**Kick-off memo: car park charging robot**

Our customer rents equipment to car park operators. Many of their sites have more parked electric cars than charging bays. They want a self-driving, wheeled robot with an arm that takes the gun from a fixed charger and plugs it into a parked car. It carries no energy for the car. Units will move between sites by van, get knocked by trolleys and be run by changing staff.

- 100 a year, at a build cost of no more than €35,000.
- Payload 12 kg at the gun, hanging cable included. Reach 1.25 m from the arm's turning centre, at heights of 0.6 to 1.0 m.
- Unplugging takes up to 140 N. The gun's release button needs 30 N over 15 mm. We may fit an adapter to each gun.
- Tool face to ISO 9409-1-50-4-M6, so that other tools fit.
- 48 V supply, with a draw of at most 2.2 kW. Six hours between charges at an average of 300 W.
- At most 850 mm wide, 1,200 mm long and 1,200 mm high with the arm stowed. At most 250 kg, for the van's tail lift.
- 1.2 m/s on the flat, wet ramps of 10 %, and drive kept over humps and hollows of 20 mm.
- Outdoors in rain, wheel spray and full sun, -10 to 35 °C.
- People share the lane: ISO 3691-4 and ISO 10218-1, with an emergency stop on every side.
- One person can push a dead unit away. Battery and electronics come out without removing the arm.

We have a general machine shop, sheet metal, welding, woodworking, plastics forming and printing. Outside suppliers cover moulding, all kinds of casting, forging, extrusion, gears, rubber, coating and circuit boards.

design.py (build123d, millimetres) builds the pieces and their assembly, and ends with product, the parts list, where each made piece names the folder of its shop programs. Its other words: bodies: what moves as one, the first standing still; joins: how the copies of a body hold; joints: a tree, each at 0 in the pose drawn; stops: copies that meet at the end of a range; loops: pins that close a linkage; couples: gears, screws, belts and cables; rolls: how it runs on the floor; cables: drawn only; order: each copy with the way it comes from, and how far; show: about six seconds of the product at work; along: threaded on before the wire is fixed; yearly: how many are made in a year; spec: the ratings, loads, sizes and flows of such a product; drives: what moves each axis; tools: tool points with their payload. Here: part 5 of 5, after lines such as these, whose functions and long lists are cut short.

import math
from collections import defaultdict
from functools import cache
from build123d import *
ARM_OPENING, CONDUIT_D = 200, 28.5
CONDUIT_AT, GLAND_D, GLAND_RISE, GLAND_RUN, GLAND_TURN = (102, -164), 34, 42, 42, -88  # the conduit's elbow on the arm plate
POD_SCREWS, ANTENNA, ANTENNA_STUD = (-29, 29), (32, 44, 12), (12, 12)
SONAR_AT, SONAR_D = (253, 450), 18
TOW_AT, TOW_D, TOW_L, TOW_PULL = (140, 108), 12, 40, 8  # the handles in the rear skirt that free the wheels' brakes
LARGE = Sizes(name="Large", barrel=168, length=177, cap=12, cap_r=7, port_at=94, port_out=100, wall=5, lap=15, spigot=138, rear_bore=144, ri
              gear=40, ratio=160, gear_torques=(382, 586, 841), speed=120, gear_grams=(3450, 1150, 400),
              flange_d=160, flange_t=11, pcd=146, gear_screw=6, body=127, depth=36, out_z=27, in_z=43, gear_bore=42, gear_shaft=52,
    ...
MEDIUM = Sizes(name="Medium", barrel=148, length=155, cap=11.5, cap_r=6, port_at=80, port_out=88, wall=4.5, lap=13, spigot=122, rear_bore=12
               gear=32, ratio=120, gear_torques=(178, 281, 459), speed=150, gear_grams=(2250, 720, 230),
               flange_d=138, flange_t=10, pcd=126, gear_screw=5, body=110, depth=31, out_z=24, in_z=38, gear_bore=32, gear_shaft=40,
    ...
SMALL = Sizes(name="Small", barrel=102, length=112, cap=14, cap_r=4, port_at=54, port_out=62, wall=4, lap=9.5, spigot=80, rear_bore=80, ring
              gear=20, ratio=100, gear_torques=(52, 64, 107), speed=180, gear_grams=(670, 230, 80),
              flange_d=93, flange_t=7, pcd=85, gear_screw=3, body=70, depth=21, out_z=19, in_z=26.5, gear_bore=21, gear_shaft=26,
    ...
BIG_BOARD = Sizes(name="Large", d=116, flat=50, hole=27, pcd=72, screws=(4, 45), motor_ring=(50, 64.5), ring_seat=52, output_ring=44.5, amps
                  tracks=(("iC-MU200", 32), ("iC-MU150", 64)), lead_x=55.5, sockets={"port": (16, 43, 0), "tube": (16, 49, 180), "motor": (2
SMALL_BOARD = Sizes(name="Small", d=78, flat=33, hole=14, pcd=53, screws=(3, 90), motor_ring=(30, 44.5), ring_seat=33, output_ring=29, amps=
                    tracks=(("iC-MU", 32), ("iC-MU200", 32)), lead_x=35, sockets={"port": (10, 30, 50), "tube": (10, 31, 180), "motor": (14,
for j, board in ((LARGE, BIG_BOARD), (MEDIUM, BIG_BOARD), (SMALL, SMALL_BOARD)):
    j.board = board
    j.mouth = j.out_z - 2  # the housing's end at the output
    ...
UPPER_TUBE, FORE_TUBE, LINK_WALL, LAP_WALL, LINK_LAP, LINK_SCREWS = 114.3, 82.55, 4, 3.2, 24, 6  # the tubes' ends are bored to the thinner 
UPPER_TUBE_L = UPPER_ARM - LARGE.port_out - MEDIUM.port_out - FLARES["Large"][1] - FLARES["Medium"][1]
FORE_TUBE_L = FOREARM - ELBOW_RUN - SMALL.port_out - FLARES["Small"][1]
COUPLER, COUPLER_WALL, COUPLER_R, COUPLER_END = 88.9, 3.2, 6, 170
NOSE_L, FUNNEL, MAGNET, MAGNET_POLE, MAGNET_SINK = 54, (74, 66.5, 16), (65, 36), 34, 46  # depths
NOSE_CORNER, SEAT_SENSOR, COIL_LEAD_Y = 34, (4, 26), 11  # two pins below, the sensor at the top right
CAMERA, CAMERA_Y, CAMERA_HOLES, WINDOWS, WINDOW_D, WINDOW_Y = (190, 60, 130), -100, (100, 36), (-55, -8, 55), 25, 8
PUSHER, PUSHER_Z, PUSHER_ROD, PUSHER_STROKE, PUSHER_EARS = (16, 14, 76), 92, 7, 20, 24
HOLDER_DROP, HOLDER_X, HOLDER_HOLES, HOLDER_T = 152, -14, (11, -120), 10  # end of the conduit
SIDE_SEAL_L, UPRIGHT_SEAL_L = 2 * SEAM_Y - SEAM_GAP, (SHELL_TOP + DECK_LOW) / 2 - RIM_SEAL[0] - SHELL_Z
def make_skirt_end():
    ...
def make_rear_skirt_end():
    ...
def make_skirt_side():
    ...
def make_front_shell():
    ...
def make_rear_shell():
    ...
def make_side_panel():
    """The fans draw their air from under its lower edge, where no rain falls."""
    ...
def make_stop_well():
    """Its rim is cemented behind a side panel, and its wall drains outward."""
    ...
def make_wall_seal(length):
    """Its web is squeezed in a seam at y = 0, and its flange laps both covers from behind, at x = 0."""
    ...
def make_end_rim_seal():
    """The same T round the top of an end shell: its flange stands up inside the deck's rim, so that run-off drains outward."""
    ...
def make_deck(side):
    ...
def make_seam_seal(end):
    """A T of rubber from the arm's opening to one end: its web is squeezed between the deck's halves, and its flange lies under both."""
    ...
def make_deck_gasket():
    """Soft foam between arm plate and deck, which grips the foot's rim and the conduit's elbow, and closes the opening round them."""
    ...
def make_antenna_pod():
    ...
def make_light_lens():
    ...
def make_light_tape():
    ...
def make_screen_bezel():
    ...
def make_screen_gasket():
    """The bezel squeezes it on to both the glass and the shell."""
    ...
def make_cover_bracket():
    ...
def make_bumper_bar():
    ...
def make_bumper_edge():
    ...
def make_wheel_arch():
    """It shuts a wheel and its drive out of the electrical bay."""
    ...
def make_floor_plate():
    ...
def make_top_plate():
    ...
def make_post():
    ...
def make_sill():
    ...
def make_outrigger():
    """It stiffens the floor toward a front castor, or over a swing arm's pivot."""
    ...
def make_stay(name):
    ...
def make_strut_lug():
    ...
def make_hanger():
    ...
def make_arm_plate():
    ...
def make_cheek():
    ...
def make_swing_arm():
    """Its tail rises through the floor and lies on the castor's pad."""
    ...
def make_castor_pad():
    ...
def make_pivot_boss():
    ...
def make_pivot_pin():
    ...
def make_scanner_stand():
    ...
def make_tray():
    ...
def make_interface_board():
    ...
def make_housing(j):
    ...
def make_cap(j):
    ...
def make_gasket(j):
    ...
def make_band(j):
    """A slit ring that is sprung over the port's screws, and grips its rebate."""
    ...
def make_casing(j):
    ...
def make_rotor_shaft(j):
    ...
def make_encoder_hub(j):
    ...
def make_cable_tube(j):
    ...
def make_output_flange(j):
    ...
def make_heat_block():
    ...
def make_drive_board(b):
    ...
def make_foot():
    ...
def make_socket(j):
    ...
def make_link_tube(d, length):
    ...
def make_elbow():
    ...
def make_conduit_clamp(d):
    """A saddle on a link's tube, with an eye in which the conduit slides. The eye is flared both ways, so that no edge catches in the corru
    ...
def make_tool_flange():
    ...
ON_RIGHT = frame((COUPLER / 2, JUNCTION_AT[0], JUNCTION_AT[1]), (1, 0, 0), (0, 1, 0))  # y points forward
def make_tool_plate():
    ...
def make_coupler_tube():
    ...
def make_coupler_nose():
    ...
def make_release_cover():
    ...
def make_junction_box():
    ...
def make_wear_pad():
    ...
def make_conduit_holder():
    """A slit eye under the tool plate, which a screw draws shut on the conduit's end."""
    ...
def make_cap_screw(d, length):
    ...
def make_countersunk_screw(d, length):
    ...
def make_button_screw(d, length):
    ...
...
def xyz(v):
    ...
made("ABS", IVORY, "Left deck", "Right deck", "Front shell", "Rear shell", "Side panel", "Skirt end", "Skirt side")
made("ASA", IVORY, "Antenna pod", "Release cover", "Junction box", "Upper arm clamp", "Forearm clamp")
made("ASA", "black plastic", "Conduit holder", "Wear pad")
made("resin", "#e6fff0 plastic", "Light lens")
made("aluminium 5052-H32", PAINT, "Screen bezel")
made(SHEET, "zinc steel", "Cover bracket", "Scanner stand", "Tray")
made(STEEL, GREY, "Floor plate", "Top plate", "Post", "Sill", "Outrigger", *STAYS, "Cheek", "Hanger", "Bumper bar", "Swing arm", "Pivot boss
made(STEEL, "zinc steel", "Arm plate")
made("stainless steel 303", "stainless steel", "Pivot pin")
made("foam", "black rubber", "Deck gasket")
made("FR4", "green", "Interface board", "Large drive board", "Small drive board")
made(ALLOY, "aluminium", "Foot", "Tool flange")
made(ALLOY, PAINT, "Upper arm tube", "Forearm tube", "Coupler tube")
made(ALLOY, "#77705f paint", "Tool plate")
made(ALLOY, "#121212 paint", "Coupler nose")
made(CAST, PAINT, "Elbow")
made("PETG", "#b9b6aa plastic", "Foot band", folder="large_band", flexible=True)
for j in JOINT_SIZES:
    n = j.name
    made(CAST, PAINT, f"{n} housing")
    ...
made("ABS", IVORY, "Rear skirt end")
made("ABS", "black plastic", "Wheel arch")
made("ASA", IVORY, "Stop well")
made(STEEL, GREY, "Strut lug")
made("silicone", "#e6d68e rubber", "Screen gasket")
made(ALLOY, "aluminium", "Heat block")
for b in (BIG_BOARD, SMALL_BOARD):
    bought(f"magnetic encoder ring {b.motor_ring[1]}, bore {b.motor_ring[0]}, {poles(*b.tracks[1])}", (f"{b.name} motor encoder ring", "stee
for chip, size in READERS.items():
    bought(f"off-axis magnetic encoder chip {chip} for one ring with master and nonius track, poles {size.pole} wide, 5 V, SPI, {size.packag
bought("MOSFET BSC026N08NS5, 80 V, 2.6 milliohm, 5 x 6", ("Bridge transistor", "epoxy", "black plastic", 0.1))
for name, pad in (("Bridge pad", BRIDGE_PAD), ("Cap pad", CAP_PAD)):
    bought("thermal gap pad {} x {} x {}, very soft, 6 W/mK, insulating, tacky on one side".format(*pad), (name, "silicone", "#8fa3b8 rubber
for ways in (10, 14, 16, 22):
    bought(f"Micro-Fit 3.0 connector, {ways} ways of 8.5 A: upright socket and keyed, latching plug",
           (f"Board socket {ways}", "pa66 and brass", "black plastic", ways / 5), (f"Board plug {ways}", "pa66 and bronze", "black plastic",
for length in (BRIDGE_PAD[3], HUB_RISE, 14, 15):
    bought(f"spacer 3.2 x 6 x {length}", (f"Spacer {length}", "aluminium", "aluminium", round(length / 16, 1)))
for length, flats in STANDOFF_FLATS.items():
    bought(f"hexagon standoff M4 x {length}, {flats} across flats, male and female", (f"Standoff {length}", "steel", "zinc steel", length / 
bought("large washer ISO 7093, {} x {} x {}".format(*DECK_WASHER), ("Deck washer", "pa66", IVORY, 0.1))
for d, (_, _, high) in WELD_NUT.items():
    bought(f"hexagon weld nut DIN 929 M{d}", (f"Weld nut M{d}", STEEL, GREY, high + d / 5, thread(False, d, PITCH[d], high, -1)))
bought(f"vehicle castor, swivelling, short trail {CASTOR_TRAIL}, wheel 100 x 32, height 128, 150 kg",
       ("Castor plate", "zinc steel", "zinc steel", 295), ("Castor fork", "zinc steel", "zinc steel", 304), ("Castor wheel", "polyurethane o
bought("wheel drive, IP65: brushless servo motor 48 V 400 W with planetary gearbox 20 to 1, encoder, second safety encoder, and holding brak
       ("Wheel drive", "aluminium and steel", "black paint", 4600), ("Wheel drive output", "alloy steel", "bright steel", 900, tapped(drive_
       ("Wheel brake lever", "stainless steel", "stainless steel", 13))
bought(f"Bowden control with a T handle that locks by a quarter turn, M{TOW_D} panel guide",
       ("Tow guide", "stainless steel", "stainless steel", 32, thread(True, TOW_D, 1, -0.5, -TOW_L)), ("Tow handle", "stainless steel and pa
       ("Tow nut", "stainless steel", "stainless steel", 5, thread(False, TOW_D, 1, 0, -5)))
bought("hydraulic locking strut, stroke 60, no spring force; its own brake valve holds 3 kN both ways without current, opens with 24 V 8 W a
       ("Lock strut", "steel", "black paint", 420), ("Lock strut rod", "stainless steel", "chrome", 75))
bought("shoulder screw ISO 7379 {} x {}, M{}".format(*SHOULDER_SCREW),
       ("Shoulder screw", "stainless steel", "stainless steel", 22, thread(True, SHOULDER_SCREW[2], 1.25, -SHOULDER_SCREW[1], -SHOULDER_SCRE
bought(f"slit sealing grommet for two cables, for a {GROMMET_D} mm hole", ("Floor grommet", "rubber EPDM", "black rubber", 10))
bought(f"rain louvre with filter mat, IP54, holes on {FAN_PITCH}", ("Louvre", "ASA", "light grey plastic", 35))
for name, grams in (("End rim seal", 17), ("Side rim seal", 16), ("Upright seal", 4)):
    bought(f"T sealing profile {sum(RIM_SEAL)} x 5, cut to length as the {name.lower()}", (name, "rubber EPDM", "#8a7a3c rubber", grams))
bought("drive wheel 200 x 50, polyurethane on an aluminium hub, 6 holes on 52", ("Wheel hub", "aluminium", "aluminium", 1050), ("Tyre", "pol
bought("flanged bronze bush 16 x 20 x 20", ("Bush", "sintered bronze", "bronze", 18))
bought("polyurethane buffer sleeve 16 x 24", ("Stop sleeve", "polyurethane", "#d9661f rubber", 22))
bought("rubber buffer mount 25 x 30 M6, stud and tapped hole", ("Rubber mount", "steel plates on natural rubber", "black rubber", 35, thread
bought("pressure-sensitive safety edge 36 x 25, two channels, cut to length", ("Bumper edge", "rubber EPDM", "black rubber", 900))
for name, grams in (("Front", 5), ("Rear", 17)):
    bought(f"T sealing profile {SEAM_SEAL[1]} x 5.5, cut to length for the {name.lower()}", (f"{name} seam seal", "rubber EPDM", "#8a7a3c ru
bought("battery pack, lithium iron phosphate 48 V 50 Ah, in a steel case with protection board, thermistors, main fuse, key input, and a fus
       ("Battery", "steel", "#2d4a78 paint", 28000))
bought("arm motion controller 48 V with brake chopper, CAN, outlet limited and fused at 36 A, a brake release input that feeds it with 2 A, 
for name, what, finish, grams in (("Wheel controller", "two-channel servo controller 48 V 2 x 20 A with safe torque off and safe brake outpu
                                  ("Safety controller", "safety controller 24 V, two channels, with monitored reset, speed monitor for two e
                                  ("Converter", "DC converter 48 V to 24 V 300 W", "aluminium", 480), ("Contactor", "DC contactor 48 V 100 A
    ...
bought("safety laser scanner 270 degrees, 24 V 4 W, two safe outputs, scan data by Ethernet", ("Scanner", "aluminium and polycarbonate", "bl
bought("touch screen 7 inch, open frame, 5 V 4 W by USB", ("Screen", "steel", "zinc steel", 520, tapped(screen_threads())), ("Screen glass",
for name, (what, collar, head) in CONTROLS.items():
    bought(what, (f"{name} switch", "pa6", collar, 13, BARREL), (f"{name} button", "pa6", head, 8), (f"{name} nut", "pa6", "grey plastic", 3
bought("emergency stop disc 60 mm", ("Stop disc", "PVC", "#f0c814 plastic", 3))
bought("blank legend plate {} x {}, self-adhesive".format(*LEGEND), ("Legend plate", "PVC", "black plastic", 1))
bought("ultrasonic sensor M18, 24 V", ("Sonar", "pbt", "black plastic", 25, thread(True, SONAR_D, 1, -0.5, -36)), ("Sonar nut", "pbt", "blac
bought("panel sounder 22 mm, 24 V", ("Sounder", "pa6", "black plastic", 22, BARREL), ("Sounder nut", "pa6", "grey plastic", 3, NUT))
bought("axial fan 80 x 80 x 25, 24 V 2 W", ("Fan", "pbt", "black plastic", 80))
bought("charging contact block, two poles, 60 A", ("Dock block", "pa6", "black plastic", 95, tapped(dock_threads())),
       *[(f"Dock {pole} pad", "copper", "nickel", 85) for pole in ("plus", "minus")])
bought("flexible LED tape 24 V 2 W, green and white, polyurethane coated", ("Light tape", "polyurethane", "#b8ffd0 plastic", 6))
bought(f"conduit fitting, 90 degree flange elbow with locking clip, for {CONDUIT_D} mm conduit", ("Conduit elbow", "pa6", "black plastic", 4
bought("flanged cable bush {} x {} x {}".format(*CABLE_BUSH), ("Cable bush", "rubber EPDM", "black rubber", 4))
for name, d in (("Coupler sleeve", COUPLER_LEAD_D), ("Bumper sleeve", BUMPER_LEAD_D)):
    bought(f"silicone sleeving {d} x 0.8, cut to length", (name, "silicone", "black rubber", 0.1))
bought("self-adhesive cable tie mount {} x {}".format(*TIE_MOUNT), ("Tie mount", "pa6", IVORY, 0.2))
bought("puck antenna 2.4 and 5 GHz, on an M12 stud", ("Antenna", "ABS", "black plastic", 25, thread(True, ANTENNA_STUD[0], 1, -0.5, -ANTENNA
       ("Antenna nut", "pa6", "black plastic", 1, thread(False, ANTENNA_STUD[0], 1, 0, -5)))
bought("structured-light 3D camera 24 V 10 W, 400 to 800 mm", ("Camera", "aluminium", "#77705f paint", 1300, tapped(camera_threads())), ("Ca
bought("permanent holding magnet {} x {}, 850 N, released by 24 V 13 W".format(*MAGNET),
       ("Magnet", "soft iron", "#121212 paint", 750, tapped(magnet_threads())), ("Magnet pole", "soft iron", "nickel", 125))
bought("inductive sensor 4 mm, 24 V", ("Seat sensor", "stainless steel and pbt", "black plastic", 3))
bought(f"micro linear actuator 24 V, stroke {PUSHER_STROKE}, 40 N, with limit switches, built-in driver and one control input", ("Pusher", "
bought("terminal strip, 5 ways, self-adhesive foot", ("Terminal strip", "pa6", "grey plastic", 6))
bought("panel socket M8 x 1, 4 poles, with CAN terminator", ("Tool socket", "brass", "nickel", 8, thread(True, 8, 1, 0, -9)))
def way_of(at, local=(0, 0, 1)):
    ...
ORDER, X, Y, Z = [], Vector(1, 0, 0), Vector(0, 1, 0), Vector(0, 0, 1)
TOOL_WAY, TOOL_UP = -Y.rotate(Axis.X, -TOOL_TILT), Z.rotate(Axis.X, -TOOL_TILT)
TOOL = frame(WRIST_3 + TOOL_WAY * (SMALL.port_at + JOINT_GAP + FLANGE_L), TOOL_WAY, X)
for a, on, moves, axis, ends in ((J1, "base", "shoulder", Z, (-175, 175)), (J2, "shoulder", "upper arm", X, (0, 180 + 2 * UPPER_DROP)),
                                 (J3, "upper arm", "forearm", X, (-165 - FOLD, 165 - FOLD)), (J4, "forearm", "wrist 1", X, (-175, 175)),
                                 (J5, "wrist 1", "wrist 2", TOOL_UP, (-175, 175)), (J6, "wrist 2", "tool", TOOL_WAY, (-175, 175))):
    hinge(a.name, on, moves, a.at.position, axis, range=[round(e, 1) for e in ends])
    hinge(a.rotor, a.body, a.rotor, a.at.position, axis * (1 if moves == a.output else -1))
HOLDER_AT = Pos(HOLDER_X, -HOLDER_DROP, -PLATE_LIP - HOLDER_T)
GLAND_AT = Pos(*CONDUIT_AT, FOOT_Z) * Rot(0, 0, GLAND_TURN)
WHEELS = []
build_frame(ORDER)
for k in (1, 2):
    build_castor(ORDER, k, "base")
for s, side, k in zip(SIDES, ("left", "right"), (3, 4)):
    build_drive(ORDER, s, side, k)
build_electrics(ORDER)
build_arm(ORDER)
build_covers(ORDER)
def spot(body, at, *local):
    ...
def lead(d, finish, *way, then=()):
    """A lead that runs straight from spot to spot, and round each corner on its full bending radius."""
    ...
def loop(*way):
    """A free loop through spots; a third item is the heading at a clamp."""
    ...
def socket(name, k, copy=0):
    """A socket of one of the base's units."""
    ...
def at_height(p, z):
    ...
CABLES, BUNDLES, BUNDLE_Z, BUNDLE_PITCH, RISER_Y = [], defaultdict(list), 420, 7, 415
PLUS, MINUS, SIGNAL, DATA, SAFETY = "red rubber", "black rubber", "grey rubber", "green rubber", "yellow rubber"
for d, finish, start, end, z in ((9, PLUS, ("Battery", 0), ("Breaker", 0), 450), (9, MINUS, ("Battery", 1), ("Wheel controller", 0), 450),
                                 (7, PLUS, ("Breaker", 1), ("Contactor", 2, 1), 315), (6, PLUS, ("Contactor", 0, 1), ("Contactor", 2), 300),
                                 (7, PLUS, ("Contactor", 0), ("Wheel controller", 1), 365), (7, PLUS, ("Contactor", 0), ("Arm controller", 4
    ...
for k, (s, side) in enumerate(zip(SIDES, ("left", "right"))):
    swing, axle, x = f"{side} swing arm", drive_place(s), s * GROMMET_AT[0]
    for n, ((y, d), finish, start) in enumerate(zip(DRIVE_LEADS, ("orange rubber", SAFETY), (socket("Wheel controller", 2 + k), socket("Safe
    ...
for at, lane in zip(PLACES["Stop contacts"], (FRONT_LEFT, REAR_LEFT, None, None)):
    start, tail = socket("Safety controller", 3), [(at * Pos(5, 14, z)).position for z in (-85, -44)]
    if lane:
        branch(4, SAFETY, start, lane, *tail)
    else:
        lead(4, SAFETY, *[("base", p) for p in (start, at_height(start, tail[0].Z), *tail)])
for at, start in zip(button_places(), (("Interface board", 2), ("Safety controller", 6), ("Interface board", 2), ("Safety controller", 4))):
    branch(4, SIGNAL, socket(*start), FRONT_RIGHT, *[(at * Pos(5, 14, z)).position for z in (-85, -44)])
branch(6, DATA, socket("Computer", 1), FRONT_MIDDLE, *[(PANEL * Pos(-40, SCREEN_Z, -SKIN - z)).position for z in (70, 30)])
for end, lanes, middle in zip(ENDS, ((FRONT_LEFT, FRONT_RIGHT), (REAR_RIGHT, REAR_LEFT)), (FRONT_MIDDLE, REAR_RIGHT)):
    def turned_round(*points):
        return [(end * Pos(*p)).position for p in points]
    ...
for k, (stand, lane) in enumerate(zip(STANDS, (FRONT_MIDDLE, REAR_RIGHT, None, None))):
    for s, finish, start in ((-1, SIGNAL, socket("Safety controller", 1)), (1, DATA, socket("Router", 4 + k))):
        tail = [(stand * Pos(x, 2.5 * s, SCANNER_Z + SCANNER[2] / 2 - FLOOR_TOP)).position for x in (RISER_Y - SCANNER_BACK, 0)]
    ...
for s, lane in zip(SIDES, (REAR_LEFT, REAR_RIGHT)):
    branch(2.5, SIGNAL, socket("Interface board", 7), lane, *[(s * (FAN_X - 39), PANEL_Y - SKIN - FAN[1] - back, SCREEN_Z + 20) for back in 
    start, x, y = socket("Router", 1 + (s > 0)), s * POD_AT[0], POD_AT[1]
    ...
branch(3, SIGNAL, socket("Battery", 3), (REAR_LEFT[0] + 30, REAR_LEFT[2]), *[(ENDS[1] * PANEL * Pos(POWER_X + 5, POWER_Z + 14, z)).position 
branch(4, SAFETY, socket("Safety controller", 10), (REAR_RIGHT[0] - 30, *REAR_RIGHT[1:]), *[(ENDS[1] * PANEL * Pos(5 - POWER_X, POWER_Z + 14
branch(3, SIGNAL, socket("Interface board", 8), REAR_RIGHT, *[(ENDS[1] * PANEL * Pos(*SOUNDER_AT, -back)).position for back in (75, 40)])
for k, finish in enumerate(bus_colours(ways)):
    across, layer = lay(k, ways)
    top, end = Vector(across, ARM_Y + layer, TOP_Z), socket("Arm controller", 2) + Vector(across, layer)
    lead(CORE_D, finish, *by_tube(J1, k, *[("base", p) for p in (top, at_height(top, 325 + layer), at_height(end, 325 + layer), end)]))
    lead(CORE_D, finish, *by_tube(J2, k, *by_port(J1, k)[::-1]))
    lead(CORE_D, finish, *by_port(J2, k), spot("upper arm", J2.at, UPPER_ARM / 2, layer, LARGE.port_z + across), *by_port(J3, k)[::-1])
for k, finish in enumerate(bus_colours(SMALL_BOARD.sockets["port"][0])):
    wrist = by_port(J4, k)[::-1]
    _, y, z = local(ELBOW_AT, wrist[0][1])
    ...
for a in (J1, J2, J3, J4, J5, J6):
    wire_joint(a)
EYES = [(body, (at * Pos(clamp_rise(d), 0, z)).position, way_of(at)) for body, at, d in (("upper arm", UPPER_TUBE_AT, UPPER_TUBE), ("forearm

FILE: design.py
CONDUIT = [(*spot("base", GLAND_AT, GLAND_RUN, 0, GLAND_RISE), way_of(GLAND_AT, X)), ("base", (103, -248, 549)), ("base", (105, -286, 560)), ("base", (138, -315, 578)),
           ("shoulder", (251, -340, 611)), ("shoulder", (312, -318, 630)), ("shoulder", (336, -255, 662)), ("upper arm", (303, -145, 676)), *EYES[:2],
           ("upper arm", (301, 300, 647)), ("upper arm", (300, 448, 641)), ("upper arm", (215, 498, 638)), ("forearm", (55, 470, 642)), ("forearm", (-30, 320, 665)), *EYES[2:],
           ("forearm", (-36, -100, 802)), ("forearm", (-78, -155, 804)), ("wrist 1", (-95, -230, 794)), ("wrist 1", (-67, -300, 787)), ("wrist 2", (-3, -345, 791)),
           ("tool", (71, -355, 798)), ("tool", (124, -332, 808)), (*spot("tool", TOOL * HOLDER_AT, 0, 0, 0), -TOOL_WAY)]
TO_CAMERA = [spot("tool", TOOL, -45, -HOLDER_DROP - 2, 66), spot("tool", TOOL, 8, -HOLDER_DROP - 2, 52), (*spot("tool", TOOL, 38, CAMERA_Y - CAMERA[1] / 2, 44), TOOL_UP + X)]
TO_COUPLER = [*[spot("tool", TOOL, *p) for p in ((45, -HOLDER_DROP, -42), (104, -100, -12), (112, -46, 15), (92, 0, 45))],
              *[(*spot("tool", TOOL * ON_RIGHT, 2, y, 12), TOOL_WAY) for y in (-36, -9)]]
for d, way in ((CONDUIT_D, CONDUIT), (13, TO_CAMERA)):
    CABLES.append({"d": d, "finish": "black plastic", "through": loop(*way)})
for s, d, start, count, tail in ((-1, 6, ("Computer", 0), -2, TO_CAMERA[1:]), (1, 3.5, ("Interface board", 9), None, TO_COUPLER)):
    start, top = socket(*start), (GLAND_AT * Pos(0, s * 3, GLAND_RISE)).position
    rise = (start, at_height(start, 404), Vector(40 + s * 5, -100, 404), Vector(40 + s * 5, top.Y, 404), at_height(top, 404), top)
    inside = [(body, Vector(p) + Z * s * 3, *heading) for body, p, *heading in CONDUIT[1:count]]
    lead(d, MINUS, *[("base", p) for p in rise], spot("base", GLAND_AT, GLAND_RUN, s * 3, GLAND_RISE), then=loop(*inside, *tail))
lead(7, MINUS, spot("tool", TOOL * ON_RIGHT, -11, 12, 15), spot("tool", TOOL * ON_RIGHT, -35, 12, 15), spot("tool", TOOL, 70, CAMERA_Y + CAMERA[1] / 2, 112))
for k, way in enumerate((((0, COIL_LEAD_Y, COUPLER_END - MAGNET_SINK), (0, COIL_LEAD_Y, 94)),
                         ((NOSE_CORNER, NOSE_CORNER, COUPLER_END - SEAT_SENSOR[1]), (NOSE_CORNER, NOSE_CORNER, 106), (16, 24, 106), (16, 17, 94)),
                         ((0, 51, PUSHER_Z - PUSHER[2] / 2), (0, 51, 47), (0, 25, 47), (0, 20, 94)))):
    out = [(30, 15 + 2 * k, 94), (50, 15 + 2 * k, 94), (50, 9, 99)]
    lead(1.8, SIGNAL, *[spot("tool", TOOL, *p) for p in (*way, *out)])

if __name__ == "__main__":
    assembly = Compound(children=[
        *[at * make_floor_plate() for at in PLACES["Floor plate"]],  # Floor plate
        *[at * make_weld_nut(8) for at in PLACES["Weld nut M8"]],  # Weld nut M8
        *[at * make_post() for at in PLACES["Post"]],  # Post
        *[at * make_cheek() for at in PLACES["Cheek"]],  # Cheek
        *[at * make_sill() for at in PLACES["Sill"]],  # Sill
        *[at * make_outrigger() for at in PLACES["Outrigger"]],  # Outrigger
        *[at * make_stay("Front stay") for at in PLACES["Front stay"]],  # Front stay
        *[at * make_stay("Rear stay") for at in PLACES["Rear stay"]],  # Rear stay
        *[at * make_stay("Side stay") for at in PLACES["Side stay"]],  # Side stay
        *[at * make_top_plate() for at in PLACES["Top plate"]],  # Top plate
        *[at * make_weld_nut(10) for at in PLACES["Weld nut M10"]],  # Weld nut M10
        *[at * make_castor_plate() for at in PLACES["Castor plate"]],  # Castor plate
        *[at * make_castor_fork() for at in PLACES["Castor fork"]],  # Castor fork
        *[at * make_castor_wheel() for at in PLACES["Castor wheel"]],  # Castor wheel
        *[at * make_cap_screw(8, 20) for at in PLACES["Cap screw M8x20"]],  # Cap screw M8x20
        *[at * make_swing_arm() for at in PLACES["Swing arm"]],  # Swing arm
        *[at * make_pivot_boss() for at in PLACES["Pivot boss"]],  # Pivot boss
        *[at * make_castor_pad() for at in PLACES["Castor pad"]],  # Castor pad
        *[at * make_strut_lug() for at in PLACES["Strut lug"]],  # Strut lug
        *[at * make_strut() for at in PLACES["Lock strut"]],  # Lock strut
        *[at * make_strut_rod() for at in PLACES["Lock strut rod"]],  # Lock strut rod
        *[at * make_shoulder_screw() for at in PLACES["Shoulder screw"]],  # Shoulder screw
        *[at * make_bush() for at in PLACES["Bush"]],  # Bush
        *[at * make_drive_case() for at in PLACES["Wheel drive"]],  # Wheel drive
        *[at * make_drive_output() for at in PLACES["Wheel drive output"]],  # Wheel drive output
        *[at * make_brake_lever() for at in PLACES["Wheel brake lever"]],  # Wheel brake lever
        *[at * make_wheel_arch() for at in PLACES["Wheel arch"]],  # Wheel arch
        *[at * make_floor_grommet() for at in PLACES["Floor grommet"]],  # Floor grommet
        *[at * make_cap_screw(6, 20) for at in PLACES["Cap screw M6x20"]],  # Cap screw M6x20
        *[at * make_wheel_hub() for at in PLACES["Wheel hub"]],  # Wheel hub
        *[at * make_tyre() for at in PLACES["Tyre"]],  # Tyre
        *[at * make_stop_sleeve() for at in PLACES["Stop sleeve"]],  # Stop sleeve
        *[at * make_pivot_pin() for at in PLACES["Pivot pin"]],  # Pivot pin
        *[at * make_clip() for at in PLACES["Clip 12"]],  # Clip 12
        *[at * make_battery() for at in PLACES["Battery"]],  # Battery
        *[at * make_cap_screw(6, 8) for at in PLACES["Cap screw M6x8"]],  # Cap screw M6x8
        *[at * make_arm_controller() for at in PLACES["Arm controller"]],  # Arm controller
        *[at * make_cap_screw(6, 55) for at in PLACES["Cap screw M6x55"]],  # Cap screw M6x55
        *[at * make_rubber_mount() for at in PLACES["Rubber mount"]],  # Rubber mount
        *[at * make_tray() for at in PLACES["Tray"]],  # Tray
        *[at * make_clinch_nut(4) for at in PLACES["Clinch nut M4"]],  # Clinch nut M4
        *[at * make_clinch_nut(3) for at in PLACES["Clinch nut M3"]],  # Clinch nut M3
        *[at * make_unit("Wheel controller") for at in PLACES["Wheel controller"]],  # Wheel controller
        *[at * make_cap_screw(4, 8) for at in PLACES["Cap screw M4x8"]],  # Cap screw M4x8
        *[at * make_unit("Safety controller") for at in PLACES["Safety controller"]],  # Safety controller
        *[at * make_unit("Converter") for at in PLACES["Converter"]],  # Converter
        *[at * make_unit("Contactor") for at in PLACES["Contactor"]],  # Contactor
        *[at * make_unit("Breaker") for at in PLACES["Breaker"]],  # Breaker
        *[at * make_unit("Fuse holder") for at in PLACES["Fuse holder"]],  # Fuse holder
        *[at * make_unit("Computer") for at in PLACES["Computer"]],  # Computer
        *[at * make_unit("Router") for at in PLACES["Router"]],  # Router
        *[at * make_unit("Inertial unit") for at in PLACES["Inertial unit"]],  # Inertial unit
        *[at * make_spacer(8) for at in PLACES["Spacer 8"]],  # Spacer 8
        *[at * make_interface_board() for at in PLACES["Interface board"]],  # Interface board
        *[at * make_cap_screw(3, 16) for at in PLACES["Cap screw M3x16"]],  # Cap screw M3x16
        *[at * make_cap_screw(6, 10) for at in PLACES["Cap screw M6x10"]],  # Cap screw M6x10
        *[at * make_scanner_stand() for at in PLACES["Scanner stand"]],  # Scanner stand
        *[at * make_scanner() for at in PLACES["Scanner"]],  # Scanner
        *[at * make_scanner_face() for at in PLACES["Scanner face"]],  # Scanner face
        *[at * make_cap_screw(4, 10) for at in PLACES["Cap screw M4x10"]],  # Cap screw M4x10
        *[at * make_arm_plate() for at in PLACES["Arm plate"]],  # Arm plate
        *[at * make_button_screw(10, 35) for at in PLACES["Button screw M10x35"]],  # Button screw M10x35
        *[at * make_cable_bush() for at in PLACES["Cable bush"]],  # Cable bush
        *[at * make_dowel(8, 20) for at in PLACES["Dowel 8x20"]],  # Dowel 8x20
        *[at * make_foot() for at in PLACES["Foot"]],  # Foot
        *[at * make_cap_screw(8, 25) for at in PLACES["Cap screw M8x25"]],  # Cap screw M8x25
        *[at * make_conduit_elbow() for at in PLACES["Conduit elbow"]],  # Conduit elbow
        *[at * make_button_screw(4, 10) for at in PLACES["Button screw M4x10"]],  # Button screw M4x10
        *[at * make_deck_gasket() for at in PLACES["Deck gasket"]],  # Deck gasket
        *[at * make_housing(LARGE) for at in PLACES["Large housing"]],  # Large housing
        *[at * make_rotor_shaft(LARGE) for at in PLACES["Large rotor shaft"]],  # Large rotor shaft
        *[at * make_rotor(LARGE) for at in PLACES["Large rotor"]],  # Large rotor
        *[at * make_reducer_housing(LARGE) for at in PLACES["Large reducer housing"]],  # Large reducer housing
        *[at * make_reducer_output(LARGE) for at in PLACES["Large reducer output"]],  # Large reducer output
        *[at * make_reducer_input(LARGE) for at in PLACES["Large reducer input"]],  # Large reducer input
        *[at * make_cap_screw(4, 35) for at in PLACES["Cap screw M4x35"]],  # Cap screw M4x35
        *[at * make_casing(LARGE) for at in PLACES["Large motor casing"]],  # Large motor casing
        *[at * make_lead_sleeve(LARGE) for at in PLACES["Large lead sleeve"]],  # Large lead sleeve
        *[at * make_stator(LARGE) for at in PLACES["Large stator"]],  # Large stator
        *[at * make_winding(LARGE) for at in PLACES["Large winding"]],  # Large winding
        *[at * make_bearing_ring(LARGE.bearing, False) for at in PLACES["Large rotor bearing inner"]],  # Large rotor bearing inner
        *[at * make_bearing_ring(LARGE.bearing, True) for at in PLACES["Large rotor bearing outer"]],  # Large rotor bearing outer
        *[at * make_wave_washer(LARGE) for at in PLACES["Large wave washer"]],  # Large wave washer
        *[at * make_brake_body(LARGE) for at in PLACES["Large brake"]],  # Large brake
        *[at * make_brake_disc(LARGE) for at in PLACES["Large brake disc"]],  # Large brake disc
        *[at * make_cap_screw(4, 30) for at in PLACES["Cap screw M4x30"]],  # Cap screw M4x30
        *[at * make_encoder_hub(LARGE) for at in PLACES["Large encoder hub"]],  # Large encoder hub
        *[at * make_motor_ring(BIG_BOARD) for at in PLACES["Large motor encoder ring"]],  # Large motor encoder ring
        *[at * make_bearing_ring(LARGE.tube_bearing, False) for at in PLACES["Large tube bearing inner"]],  # Large tube bearing inner
        *[at * make_bearing_ring(LARGE.tube_bearing, True) for at in PLACES["Large tube bearing outer"]],  # Large tube bearing outer
        *[at * make_cable_tube(LARGE) for at in PLACES["Large cable tube"]],  # Large cable tube
        *[at * make_output_ring(LARGE) for at in PLACES["Large output encoder ring"]],  # Large output encoder ring
        *[at * make_set_screw(3, 12) for at in PLACES["Set screw M3x12"]],  # Set screw M3x12
        *[at * make_cap_screw(6, 30) for at in PLACES["Cap screw M6x30"]],  # Cap screw M6x30
        *[at * make_lip_seal(LARGE) for at in PLACES["Large lip seal"]],  # Large lip seal
        *[at * make_output_flange(LARGE) for at in PLACES["Large output flange"]],  # Large output flange
        *[at * make_cap_screw(6, 16) for at in PLACES["Cap screw M6x16"]],  # Cap screw M6x16
        *[at * make_set_screw(3, 6) for at in PLACES["Set screw M3x6"]],  # Set screw M3x6
        *[at * make_spacer(15) for at in PLACES["Spacer 15"]],  # Spacer 15
        *[at * make_drive_board(BIG_BOARD) for at in PLACES["Large drive board"]],  # Large drive board
        *[at * make_encoder_reader("iC-MU") for at in PLACES["Encoder reader MU"]],  # Encoder reader MU
        *[at * make_encoder_reader("iC-MU150") for at in PLACES["Encoder reader MU150"]],  # Encoder reader MU150
        *[at * make_encoder_reader("iC-MU200") for at in PLACES["Encoder reader MU200"]],  # Encoder reader MU200
        *[at * make_board_socket(10) for at in PLACES["Board socket 10"]],  # Board socket 10
        *[at * make_board_socket(14) for at in PLACES["Board socket 14"]],  # Board socket 14
        *[at * make_board_socket(16) for at in PLACES["Board socket 16"]],  # Board socket 16
        *[at * make_board_socket(22) for at in PLACES["Board socket 22"]],  # Board socket 22
        *[at * make_board_plug(10) for at in PLACES["Board plug 10"]],  # Board plug 10
        *[at * make_board_plug(14) for at in PLACES["Board plug 14"]],  # Board plug 14
        *[at * make_board_plug(16) for at in PLACES["Board plug 16"]],  # Board plug 16
        *[at * make_board_plug(22) for at in PLACES["Board plug 22"]],  # Board plug 22
        *[at * make_transistor() for at in PLACES["Bridge transistor"]],  # Bridge transistor
        *[at * make_spacer(3) for at in PLACES["Spacer 3"]],  # Spacer 3
        *[at * make_heat_block() for at in PLACES["Heat block"]],  # Heat block
        *[at * make_bridge_pad() for at in PLACES["Bridge pad"]],  # Bridge pad
        *[at * make_cap_pad() for at in PLACES["Cap pad"]],  # Cap pad
        *[at * make_cap_screw(3, 30) for at in PLACES["Cap screw M3x30"]],  # Cap screw M3x30
        *[at * make_cap_screw(3, 20) for at in PLACES["Cap screw M3x20"]],  # Cap screw M3x20
        *[at * make_pull_dowel(*LARGE.dowel) for at in PLACES["Large port dowel"]],  # Large port dowel
        *[at * make_countersunk_screw(5, 20) for at in PLACES["Countersunk screw M5x20"]],  # Countersunk screw M5x20
        *[at * make_band(LARGE) for at in PLACES["Large band"]],  # Large band
        *[at * make_link_tube(UPPER_TUBE, UPPER_TUBE_L) for at in PLACES["Upper arm tube"]],  # Upper arm tube
        *[at * make_socket(LARGE) for at in PLACES["Large socket"]],  # Large socket
        *[at * make_socket(MEDIUM) for at in PLACES["Medium socket"]],  # Medium socket
        *[at * make_countersunk_screw(4, 10) for at in PLACES["Countersunk screw M4x10"]],  # Countersunk screw M4x10
        *[at * make_conduit_clamp(UPPER_TUBE) for at in PLACES["Upper arm clamp"]],  # Upper arm clamp
        *[at * make_button_screw(3, 8) for at in PLACES["Button screw M3x8"]],  # Button screw M3x8
        *[at * make_housing(MEDIUM) for at in PLACES["Medium housing"]],  # Medium housing
        *[at * make_rotor_shaft(MEDIUM) for at in PLACES["Medium rotor shaft"]],  # Medium rotor shaft
        *[at * make_rotor(MEDIUM) for at in PLACES["Medium rotor"]],  # Medium rotor
        *[at * make_reducer_housing(MEDIUM) for at in PLACES["Medium reducer housing"]],  # Medium reducer housing
        *[at * make_reducer_output(MEDIUM) for at in PLACES["Medium reducer output"]],  # Medium reducer output
        *[at * make_reducer_input(MEDIUM) for at in PLACES["Medium reducer input"]],  # Medium reducer input
        *[at * make_cap_screw(3, 25) for at in PLACES["Cap screw M3x25"]],  # Cap screw M3x25
        *[at * make_casing(MEDIUM) for at in PLACES["Medium motor casing"]],  # Medium motor casing
        *[at * make_lead_sleeve(MEDIUM) for at in PLACES["Medium lead sleeve"]],  # Medium lead sleeve
        *[at * make_stator(MEDIUM) for at in PLACES["Medium stator"]],  # Medium stator

        *[at * make_winding(MEDIUM) for at in PLACES["Medium winding"]],  # Medium winding
        *[at * make_bearing_ring(MEDIUM.bearing, False) for at in PLACES["Medium rotor bearing inner"]],  # Medium rotor bearing inner
        *[at * make_bearing_ring(MEDIUM.bearing, True) for at in PLACES["Medium rotor bearing outer"]],  # Medium rotor bearing outer
        *[at * make_wave_washer(MEDIUM) for at in PLACES["Medium wave washer"]],  # Medium wave washer
        *[at * make_brake_body(MEDIUM) for at in PLACES["Medium brake"]],  # Medium brake
        *[at * make_brake_disc(MEDIUM) for at in PLACES["Medium brake disc"]],  # Medium brake disc
        *[at * make_encoder_hub(MEDIUM) for at in PLACES["Medium encoder hub"]],  # Medium encoder hub
        *[at * make_bearing_ring(MEDIUM.tube_bearing, False) for at in PLACES["Medium tube bearing inner"]],  # Medium tube bearing inner
        *[at * make_bearing_ring(MEDIUM.tube_bearing, True) for at in PLACES["Medium tube bearing outer"]],  # Medium tube bearing outer
        *[at * make_cable_tube(MEDIUM) for at in PLACES["Medium cable tube"]],  # Medium cable tube
        *[at * make_output_ring(MEDIUM) for at in PLACES["Medium output encoder ring"]],  # Medium output encoder ring
        *[at * make_cap_screw(5, 25) for at in PLACES["Cap screw M5x25"]],  # Cap screw M5x25
        *[at * make_lip_seal(MEDIUM) for at in PLACES["Medium lip seal"]],  # Medium lip seal
        *[at * make_output_flange(MEDIUM) for at in PLACES["Medium output flange"]],  # Medium output flange
        *[at * make_cap_screw(5, 12) for at in PLACES["Cap screw M5x12"]],  # Cap screw M5x12
        *[at * make_pull_dowel(*MEDIUM.dowel) for at in PLACES["Medium port dowel"]],  # Medium port dowel
        *[at * make_countersunk_screw(4, 16) for at in PLACES["Countersunk screw M4x16"]],  # Countersunk screw M4x16
        *[at * make_band(MEDIUM) for at in PLACES["Medium band"]],  # Medium band
        *[at * make_gasket(LARGE) for at in PLACES["Large gasket"]],  # Large gasket
        *[at * make_cap(LARGE) for at in PLACES["Large cap"]],  # Large cap
        *[at * make_countersunk_screw(3, 16) for at in PLACES["Countersunk screw M3x16"]],  # Countersunk screw M3x16
        *[at * make_link_tube(FORE_TUBE, FORE_TUBE_L) for at in PLACES["Forearm tube"]],  # Forearm tube
        *[at * make_elbow() for at in PLACES["Elbow"]],  # Elbow
        *[at * make_socket(SMALL) for at in PLACES["Small socket"]],  # Small socket
        *[at * make_conduit_clamp(FORE_TUBE) for at in PLACES["Forearm clamp"]],  # Forearm clamp
        *[at * make_housing(SMALL) for at in PLACES["Small housing"]],  # Small housing
        *[at * make_rotor_shaft(SMALL) for at in PLACES["Small rotor shaft"]],  # Small rotor shaft
        *[at * make_rotor(SMALL) for at in PLACES["Small rotor"]],  # Small rotor
        *[at * make_reducer_housing(SMALL) for at in PLACES["Small reducer housing"]],  # Small reducer housing
        *[at * make_reducer_output(SMALL) for at in PLACES["Small reducer output"]],  # Small reducer output
        *[at * make_reducer_input(SMALL) for at in PLACES["Small reducer input"]],  # Small reducer input
        *[at * make_casing(SMALL) for at in PLACES["Small motor casing"]],  # Small motor casing
        *[at * make_lead_sleeve(SMALL) for at in PLACES["Small lead sleeve"]],  # Small lead sleeve
        *[at * make_stator(SMALL) for at in PLACES["Small stator"]],  # Small stator
        *[at * make_winding(SMALL) for at in PLACES["Small winding"]],  # Small winding
        *[at * make_bearing_ring(SMALL.bearing, False) for at in PLACES["Small rotor bearing inner"]],  # Small rotor bearing inner
        *[at * make_bearing_ring(SMALL.bearing, True) for at in PLACES["Small rotor bearing outer"]],  # Small rotor bearing outer
        *[at * make_wave_washer(SMALL) for at in PLACES["Small wave washer"]],  # Small wave washer
        *[at * make_brake_body(SMALL) for at in PLACES["Small brake"]],  # Small brake
        *[at * make_brake_disc(SMALL) for at in PLACES["Small brake disc"]],  # Small brake disc
        *[at * make_encoder_hub(SMALL) for at in PLACES["Small encoder hub"]],  # Small encoder hub
        *[at * make_motor_ring(SMALL_BOARD) for at in PLACES["Small motor encoder ring"]],  # Small motor encoder ring
        *[at * make_bearing_ring(SMALL.tube_bearing, False) for at in PLACES["Small tube bearing inner"]],  # Small tube bearing inner
        *[at * make_bearing_ring(SMALL.tube_bearing, True) for at in PLACES["Small tube bearing outer"]],  # Small tube bearing outer
        *[at * make_cable_tube(SMALL) for at in PLACES["Small cable tube"]],  # Small cable tube
        *[at * make_output_ring(SMALL) for at in PLACES["Small output encoder ring"]],  # Small output encoder ring
        *[at * make_lip_seal(SMALL) for at in PLACES["Small lip seal"]],  # Small lip seal
        *[at * make_output_flange(SMALL) for at in PLACES["Small output flange"]],  # Small output flange
        *[at * make_cap_screw(3, 10) for at in PLACES["Cap screw M3x10"]],  # Cap screw M3x10
        *[at * make_spacer(14) for at in PLACES["Spacer 14"]],  # Spacer 14
        *[at * make_drive_board(SMALL_BOARD) for at in PLACES["Small drive board"]],  # Small drive board
        *[at * make_pull_dowel(*SMALL.dowel) for at in PLACES["Small port dowel"]],  # Small port dowel
        *[at * make_countersunk_screw(3, 12) for at in PLACES["Countersunk screw M3x12"]],  # Countersunk screw M3x12
        *[at * make_band(SMALL) for at in PLACES["Small band"]],  # Small band
        *[at * make_tie_mount() for at in PLACES["Tie mount"]],  # Tie mount
        *[at * make_tool_flange() for at in PLACES["Tool flange"]],  # Tool flange
        *[at * make_tool_socket() for at in PLACES["Tool socket"]],  # Tool socket
        *[at * make_dowel(6, 16) for at in PLACES["Dowel 6x16"]],  # Dowel 6x16
        *[at * make_tool_plate() for at in PLACES["Tool plate"]],  # Tool plate
        *[at * make_camera() for at in PLACES["Camera"]],  # Camera
        *[at * make_camera_window() for at in PLACES["Camera window"]],  # Camera window
        *[at * make_cap_screw(5, 20) for at in PLACES["Cap screw M5x20"]],  # Cap screw M5x20
        *[at * make_conduit_holder() for at in PLACES["Conduit holder"]],  # Conduit holder
        *[at * make_cap_screw(4, 20) for at in PLACES["Cap screw M4x20"]],  # Cap screw M4x20
        *[at * make_tapping_screw(2.9, 13) for at in PLACES["Tapping screw 2.9x13"]],  # Tapping screw 2.9x13
        *[at * make_coupler_tube() for at in PLACES["Coupler tube"]],  # Coupler tube
        *[at * make_coupler_sleeve() for at in PLACES["Coupler sleeve"]],  # Coupler sleeve
        *[at * make_wear_pad() for at in PLACES["Wear pad"]],  # Wear pad
        *[at * make_coupler_nose() for at in PLACES["Coupler nose"]],  # Coupler nose
        *[at * make_magnet() for at in PLACES["Magnet"]],  # Magnet
        *[at * make_magnet_pole() for at in PLACES["Magnet pole"]],  # Magnet pole
        *[at * make_cap_screw(5, 16) for at in PLACES["Cap screw M5x16"]],  # Cap screw M5x16
        *[at * make_seat_sensor() for at in PLACES["Seat sensor"]],  # Seat sensor
        *[at * make_pusher_case() for at in PLACES["Pusher"]],  # Pusher
        *[at * make_pusher_rod() for at in PLACES["Pusher rod"]],  # Pusher rod
        *[at * make_cap_screw(3, 6) for at in PLACES["Cap screw M3x6"]],  # Cap screw M3x6
        *[at * make_terminal_strip() for at in PLACES["Terminal strip"]],  # Terminal strip
        *[at * make_release_cover() for at in PLACES["Release cover"]],  # Release cover
        *[at * make_countersunk_screw(3, 35) for at in PLACES["Countersunk screw M3x35"]],  # Countersunk screw M3x35
        *[at * make_junction_box() for at in PLACES["Junction box"]],  # Junction box
        *[at * make_countersunk_screw(3, 30) for at in PLACES["Countersunk screw M3x30"]],  # Countersunk screw M3x30
        *[at * make_gasket(SMALL) for at in PLACES["Small gasket"]],  # Small gasket
        *[at * make_cap(SMALL) for at in PLACES["Small cap"]],  # Small cap
        *[at * make_countersunk_screw(3, 20) for at in PLACES["Countersunk screw M3x20"]],  # Countersunk screw M3x20
        *[at * make_gasket(MEDIUM) for at in PLACES["Medium gasket"]],  # Medium gasket
        *[at * make_cap(MEDIUM) for at in PLACES["Medium cap"]],  # Medium cap
        *[at * make_band(LARGE) for at in PLACES["Foot band"]],  # Foot band
        *[at * make_skirt_end() for at in PLACES["Skirt end"]],  # Skirt end
        *[at * make_rear_skirt_end() for at in PLACES["Rear skirt end"]],  # Rear skirt end
        *[at * make_tow_guide() for at in PLACES["Tow guide"]],  # Tow guide
        *[at * make_tow_handle() for at in PLACES["Tow handle"]],  # Tow handle
        *[at * make_ring_nut(TOW_D) for at in PLACES["Tow nut"]],  # Tow nut
        *[at * make_cover_bracket() for at in PLACES["Cover bracket"]],  # Cover bracket
        *[at * make_clinch_nut(5) for at in PLACES["Clinch nut M5"]],  # Clinch nut M5
        *[at * make_light_tape() for at in PLACES["Light tape"]],  # Light tape
        *[at * make_light_lens() for at in PLACES["Light lens"]],  # Light lens
        *[at * make_skirt_side() for at in PLACES["Skirt side"]],  # Skirt side
        *[at * make_cap_screw(5, 10) for at in PLACES["Cap screw M5x10"]],  # Cap screw M5x10
        *[at * make_bumper_bar() for at in PLACES["Bumper bar"]],  # Bumper bar
        *[at * make_hanger() for at in PLACES["Hanger"]],  # Hanger
        *[at * make_bumper_sleeve() for at in PLACES["Bumper sleeve"]],  # Bumper sleeve
        *[at * make_bumper_edge() for at in PLACES["Bumper edge"]],  # Bumper edge
        *[at * make_cap_screw(6, 12) for at in PLACES["Cap screw M6x12"]],  # Cap screw M6x12
        *[at * make_front_shell() for at in PLACES["Front shell"]],  # Front shell
        *[at * make_sonar() for at in PLACES["Sonar"]],  # Sonar
        *[at * make_ring_nut(SONAR_D) for at in PLACES["Sonar nut"]],  # Sonar nut
        *[at * make_screen_case() for at in PLACES["Screen"]],  # Screen
        *[at * make_screen_glass() for at in PLACES["Screen glass"]],  # Screen glass
        *[at * make_screen_bezel() for at in PLACES["Screen bezel"]],  # Screen bezel
        *[at * make_screen_gasket() for at in PLACES["Screen gasket"]],  # Screen gasket
        *[at * make_button_screw(3, 10) for at in PLACES["Button screw M3x10"]],  # Button screw M3x10
        *[at * make_stop_disc() for at in PLACES["Stop disc"]],  # Stop disc
        *[at * make_stop_head() for at in PLACES["Stop button"]],  # Stop button
        *[at * make_contact_block() for at in PLACES["Stop contacts"]],  # Stop contacts
        *[at * make_switch_body(11) for at in PLACES["Stop switch"]],  # Stop switch
        *[at * make_ring_nut(22) for at in PLACES["Stop nut"]],  # Stop nut
        *[at * make_button() for at in PLACES["Start button"]],  # Start button
        *[at * make_contact_block() for at in PLACES["Start contacts"]],  # Start contacts
        *[at * make_switch_body(11) for at in PLACES["Start switch"]],  # Start switch
        *[at * make_ring_nut(22) for at in PLACES["Start nut"]],  # Start nut
        *[at * make_button() for at in PLACES["Reset button"]],  # Reset button
        *[at * make_contact_block() for at in PLACES["Reset contacts"]],  # Reset contacts
        *[at * make_switch_body(11) for at in PLACES["Reset switch"]],  # Reset switch
        *[at * make_ring_nut(22) for at in PLACES["Reset nut"]],  # Reset nut
        *[at * make_button() for at in PLACES["Halt button"]],  # Halt button
        *[at * make_contact_block() for at in PLACES["Halt contacts"]],  # Halt contacts
        *[at * make_switch_body(11) for at in PLACES["Halt switch"]],  # Halt switch
        *[at * make_ring_nut(22) for at in PLACES["Halt nut"]],  # Halt nut
        *[at * make_key() for at in PLACES["Mode button"]],  # Mode button
        *[at * make_contact_block() for at in PLACES["Mode contacts"]],  # Mode contacts
        *[at * make_switch_body(11) for at in PLACES["Mode switch"]],  # Mode switch
        *[at * make_ring_nut(22) for at in PLACES["Mode nut"]],  # Mode nut
        *[at * make_legend_plate() for at in PLACES["Legend plate"]],  # Legend plate
        *[at * make_rear_shell() for at in PLACES["Rear shell"]],  # Rear shell
        *[at * make_fan() for at in PLACES["Fan"]],  # Fan
        *[at * make_louvre() for at in PLACES["Louvre"]],  # Louvre
        *[at * make_button_screw(4, 40) for at in PLACES["Button screw M4x40"]],  # Button screw M4x40
        *[at * make_lock_nut(4) for at in PLACES["Lock nut M4"]],  # Lock nut M4
        *[at * make_dock_block() for at in PLACES["Dock block"]],  # Dock block
        *[at * make_dock_pad() for at in PLACES["Dock plus pad"]],  # Dock plus pad
        *[at * make_dock_pad() for at in PLACES["Dock minus pad"]],  # Dock minus pad
        *[at * make_sounder() for at in PLACES["Sounder"]],  # Sounder
        *[at * make_ring_nut(22) for at in PLACES["Sounder nut"]],  # Sounder nut
        *[at * make_button() for at in PLACES["Brake release button"]],  # Brake release button
        *[at * make_contact_block() for at in PLACES["Brake release contacts"]],  # Brake release contacts
        *[at * make_switch_body(11) for at in PLACES["Brake release switch"]],  # Brake release switch
        *[at * make_ring_nut(22) for at in PLACES["Brake release nut"]],  # Brake release nut
        *[at * make_key() for at in PLACES["Power button"]],  # Power button
        *[at * make_contact_block() for at in PLACES["Power contacts"]],  # Power contacts
        *[at * make_switch_body(11) for at in PLACES["Power switch"]],  # Power switch
        *[at * make_ring_nut(22) for at in PLACES["Power nut"]],  # Power nut
        *[at * make_button_screw(5, 10) for at in PLACES["Button screw M5x10"]],  # Button screw M5x10
        *[at * make_side_panel() for at in PLACES["Side panel"]],  # Side panel
        *[at * make_stop_well() for at in PLACES["Stop well"]],  # Stop well
        *[at * make_end_rim_seal() for at in PLACES["End rim seal"]],  # End rim seal
        *[at * make_wall_seal(SIDE_SEAL_L) for at in PLACES["Side rim seal"]],  # Side rim seal
        *[at * make_wall_seal(UPRIGHT_SEAL_L) for at in PLACES["Upright seal"]],  # Upright seal
        *[at * make_standoff(35) for at in PLACES["Standoff 35"]],  # Standoff 35
        *[at * make_standoff(16) for at in PLACES["Standoff 16"]],  # Standoff 16
        *[at * make_deck(-1) for at in PLACES["Left deck"]],  # Left deck
        *[at * make_seam_seal(-1) for at in PLACES["Front seam seal"]],  # Front seam seal
        *[at * make_seam_seal(1) for at in PLACES["Rear seam seal"]],  # Rear seam seal
        *[at * make_antenna() for at in PLACES["Antenna"]],  # Antenna
        *[at * make_ring_nut(ANTENNA_STUD[0]) for at in PLACES["Antenna nut"]],  # Antenna nut
        *[at * make_antenna_pod() for at in PLACES["Antenna pod"]],  # Antenna pod
        *[at * make_deck(1) for at in PLACES["Right deck"]],  # Right deck
        *[at * make_deck_washer() for at in PLACES["Deck washer"]],  # Deck washer
    ])

READY, AT_HOLSTER, BEFORE_CAR, AT_CAR = (dict(zip(("J1", "J2", "J3", "J4", "J5", "J6"), angles)) for angles in (
    (0, 100, -80, -9, 0, 0), (-90, 128, -122, 5, 0, 0), (90, 125, -64, -50, 0, 0), (90, 150, -111, -28, 0, 0)))
product = {
    "name": "Mobile charging robot",
    "yearly": 100,
    "pieces": PIECES,
    "bodies": dict(BODIES),
    "joins": JOINS,
    "joints": JOINTS,
    "stops": STOPS,
    "loops": LOOPS,
    "couples": COUPLES,
    "drives": DRIVES,
    "rolls": {"along": [0, -1, 0], "wheels": WHEELS},
    "tools": [{"on": "Coupler nose-1", "at": xyz((TOOL * Pos(0, 0, COUPLER_END)).position), "payload_kg": 12}],
    "cables": CABLES,
    "order": ORDER,
    "show": [{"move": {"roll": 400}, "seconds": 0.8},
             {"move": READY, "seconds": 0.9},
             {"move": {**READY, "J1": -90, "J5": 25, "J6": 30}, "seconds": 0.7},
             {"move": AT_HOLSTER, "seconds": 0.6},
             {"move": {"release": PUSHER_STROKE}, "seconds": 0.3},
             {"move": {**READY, "J1": -90}, "seconds": 0.4},
             {"move": BEFORE_CAR, "seconds": 1.2},
             {"move": AT_CAR, "seconds": 0.5},
             {"move": {"release": 0}, "seconds": 0.3},
             {"move": BEFORE_CAR, "seconds": 0.4},
             {"move": READY, "seconds": 0.7},
             {"move": dict.fromkeys(READY, 0), "seconds": 0.8}],
    "spec": {"grams": 195000, "volts": 48, "watts": 2200},
}
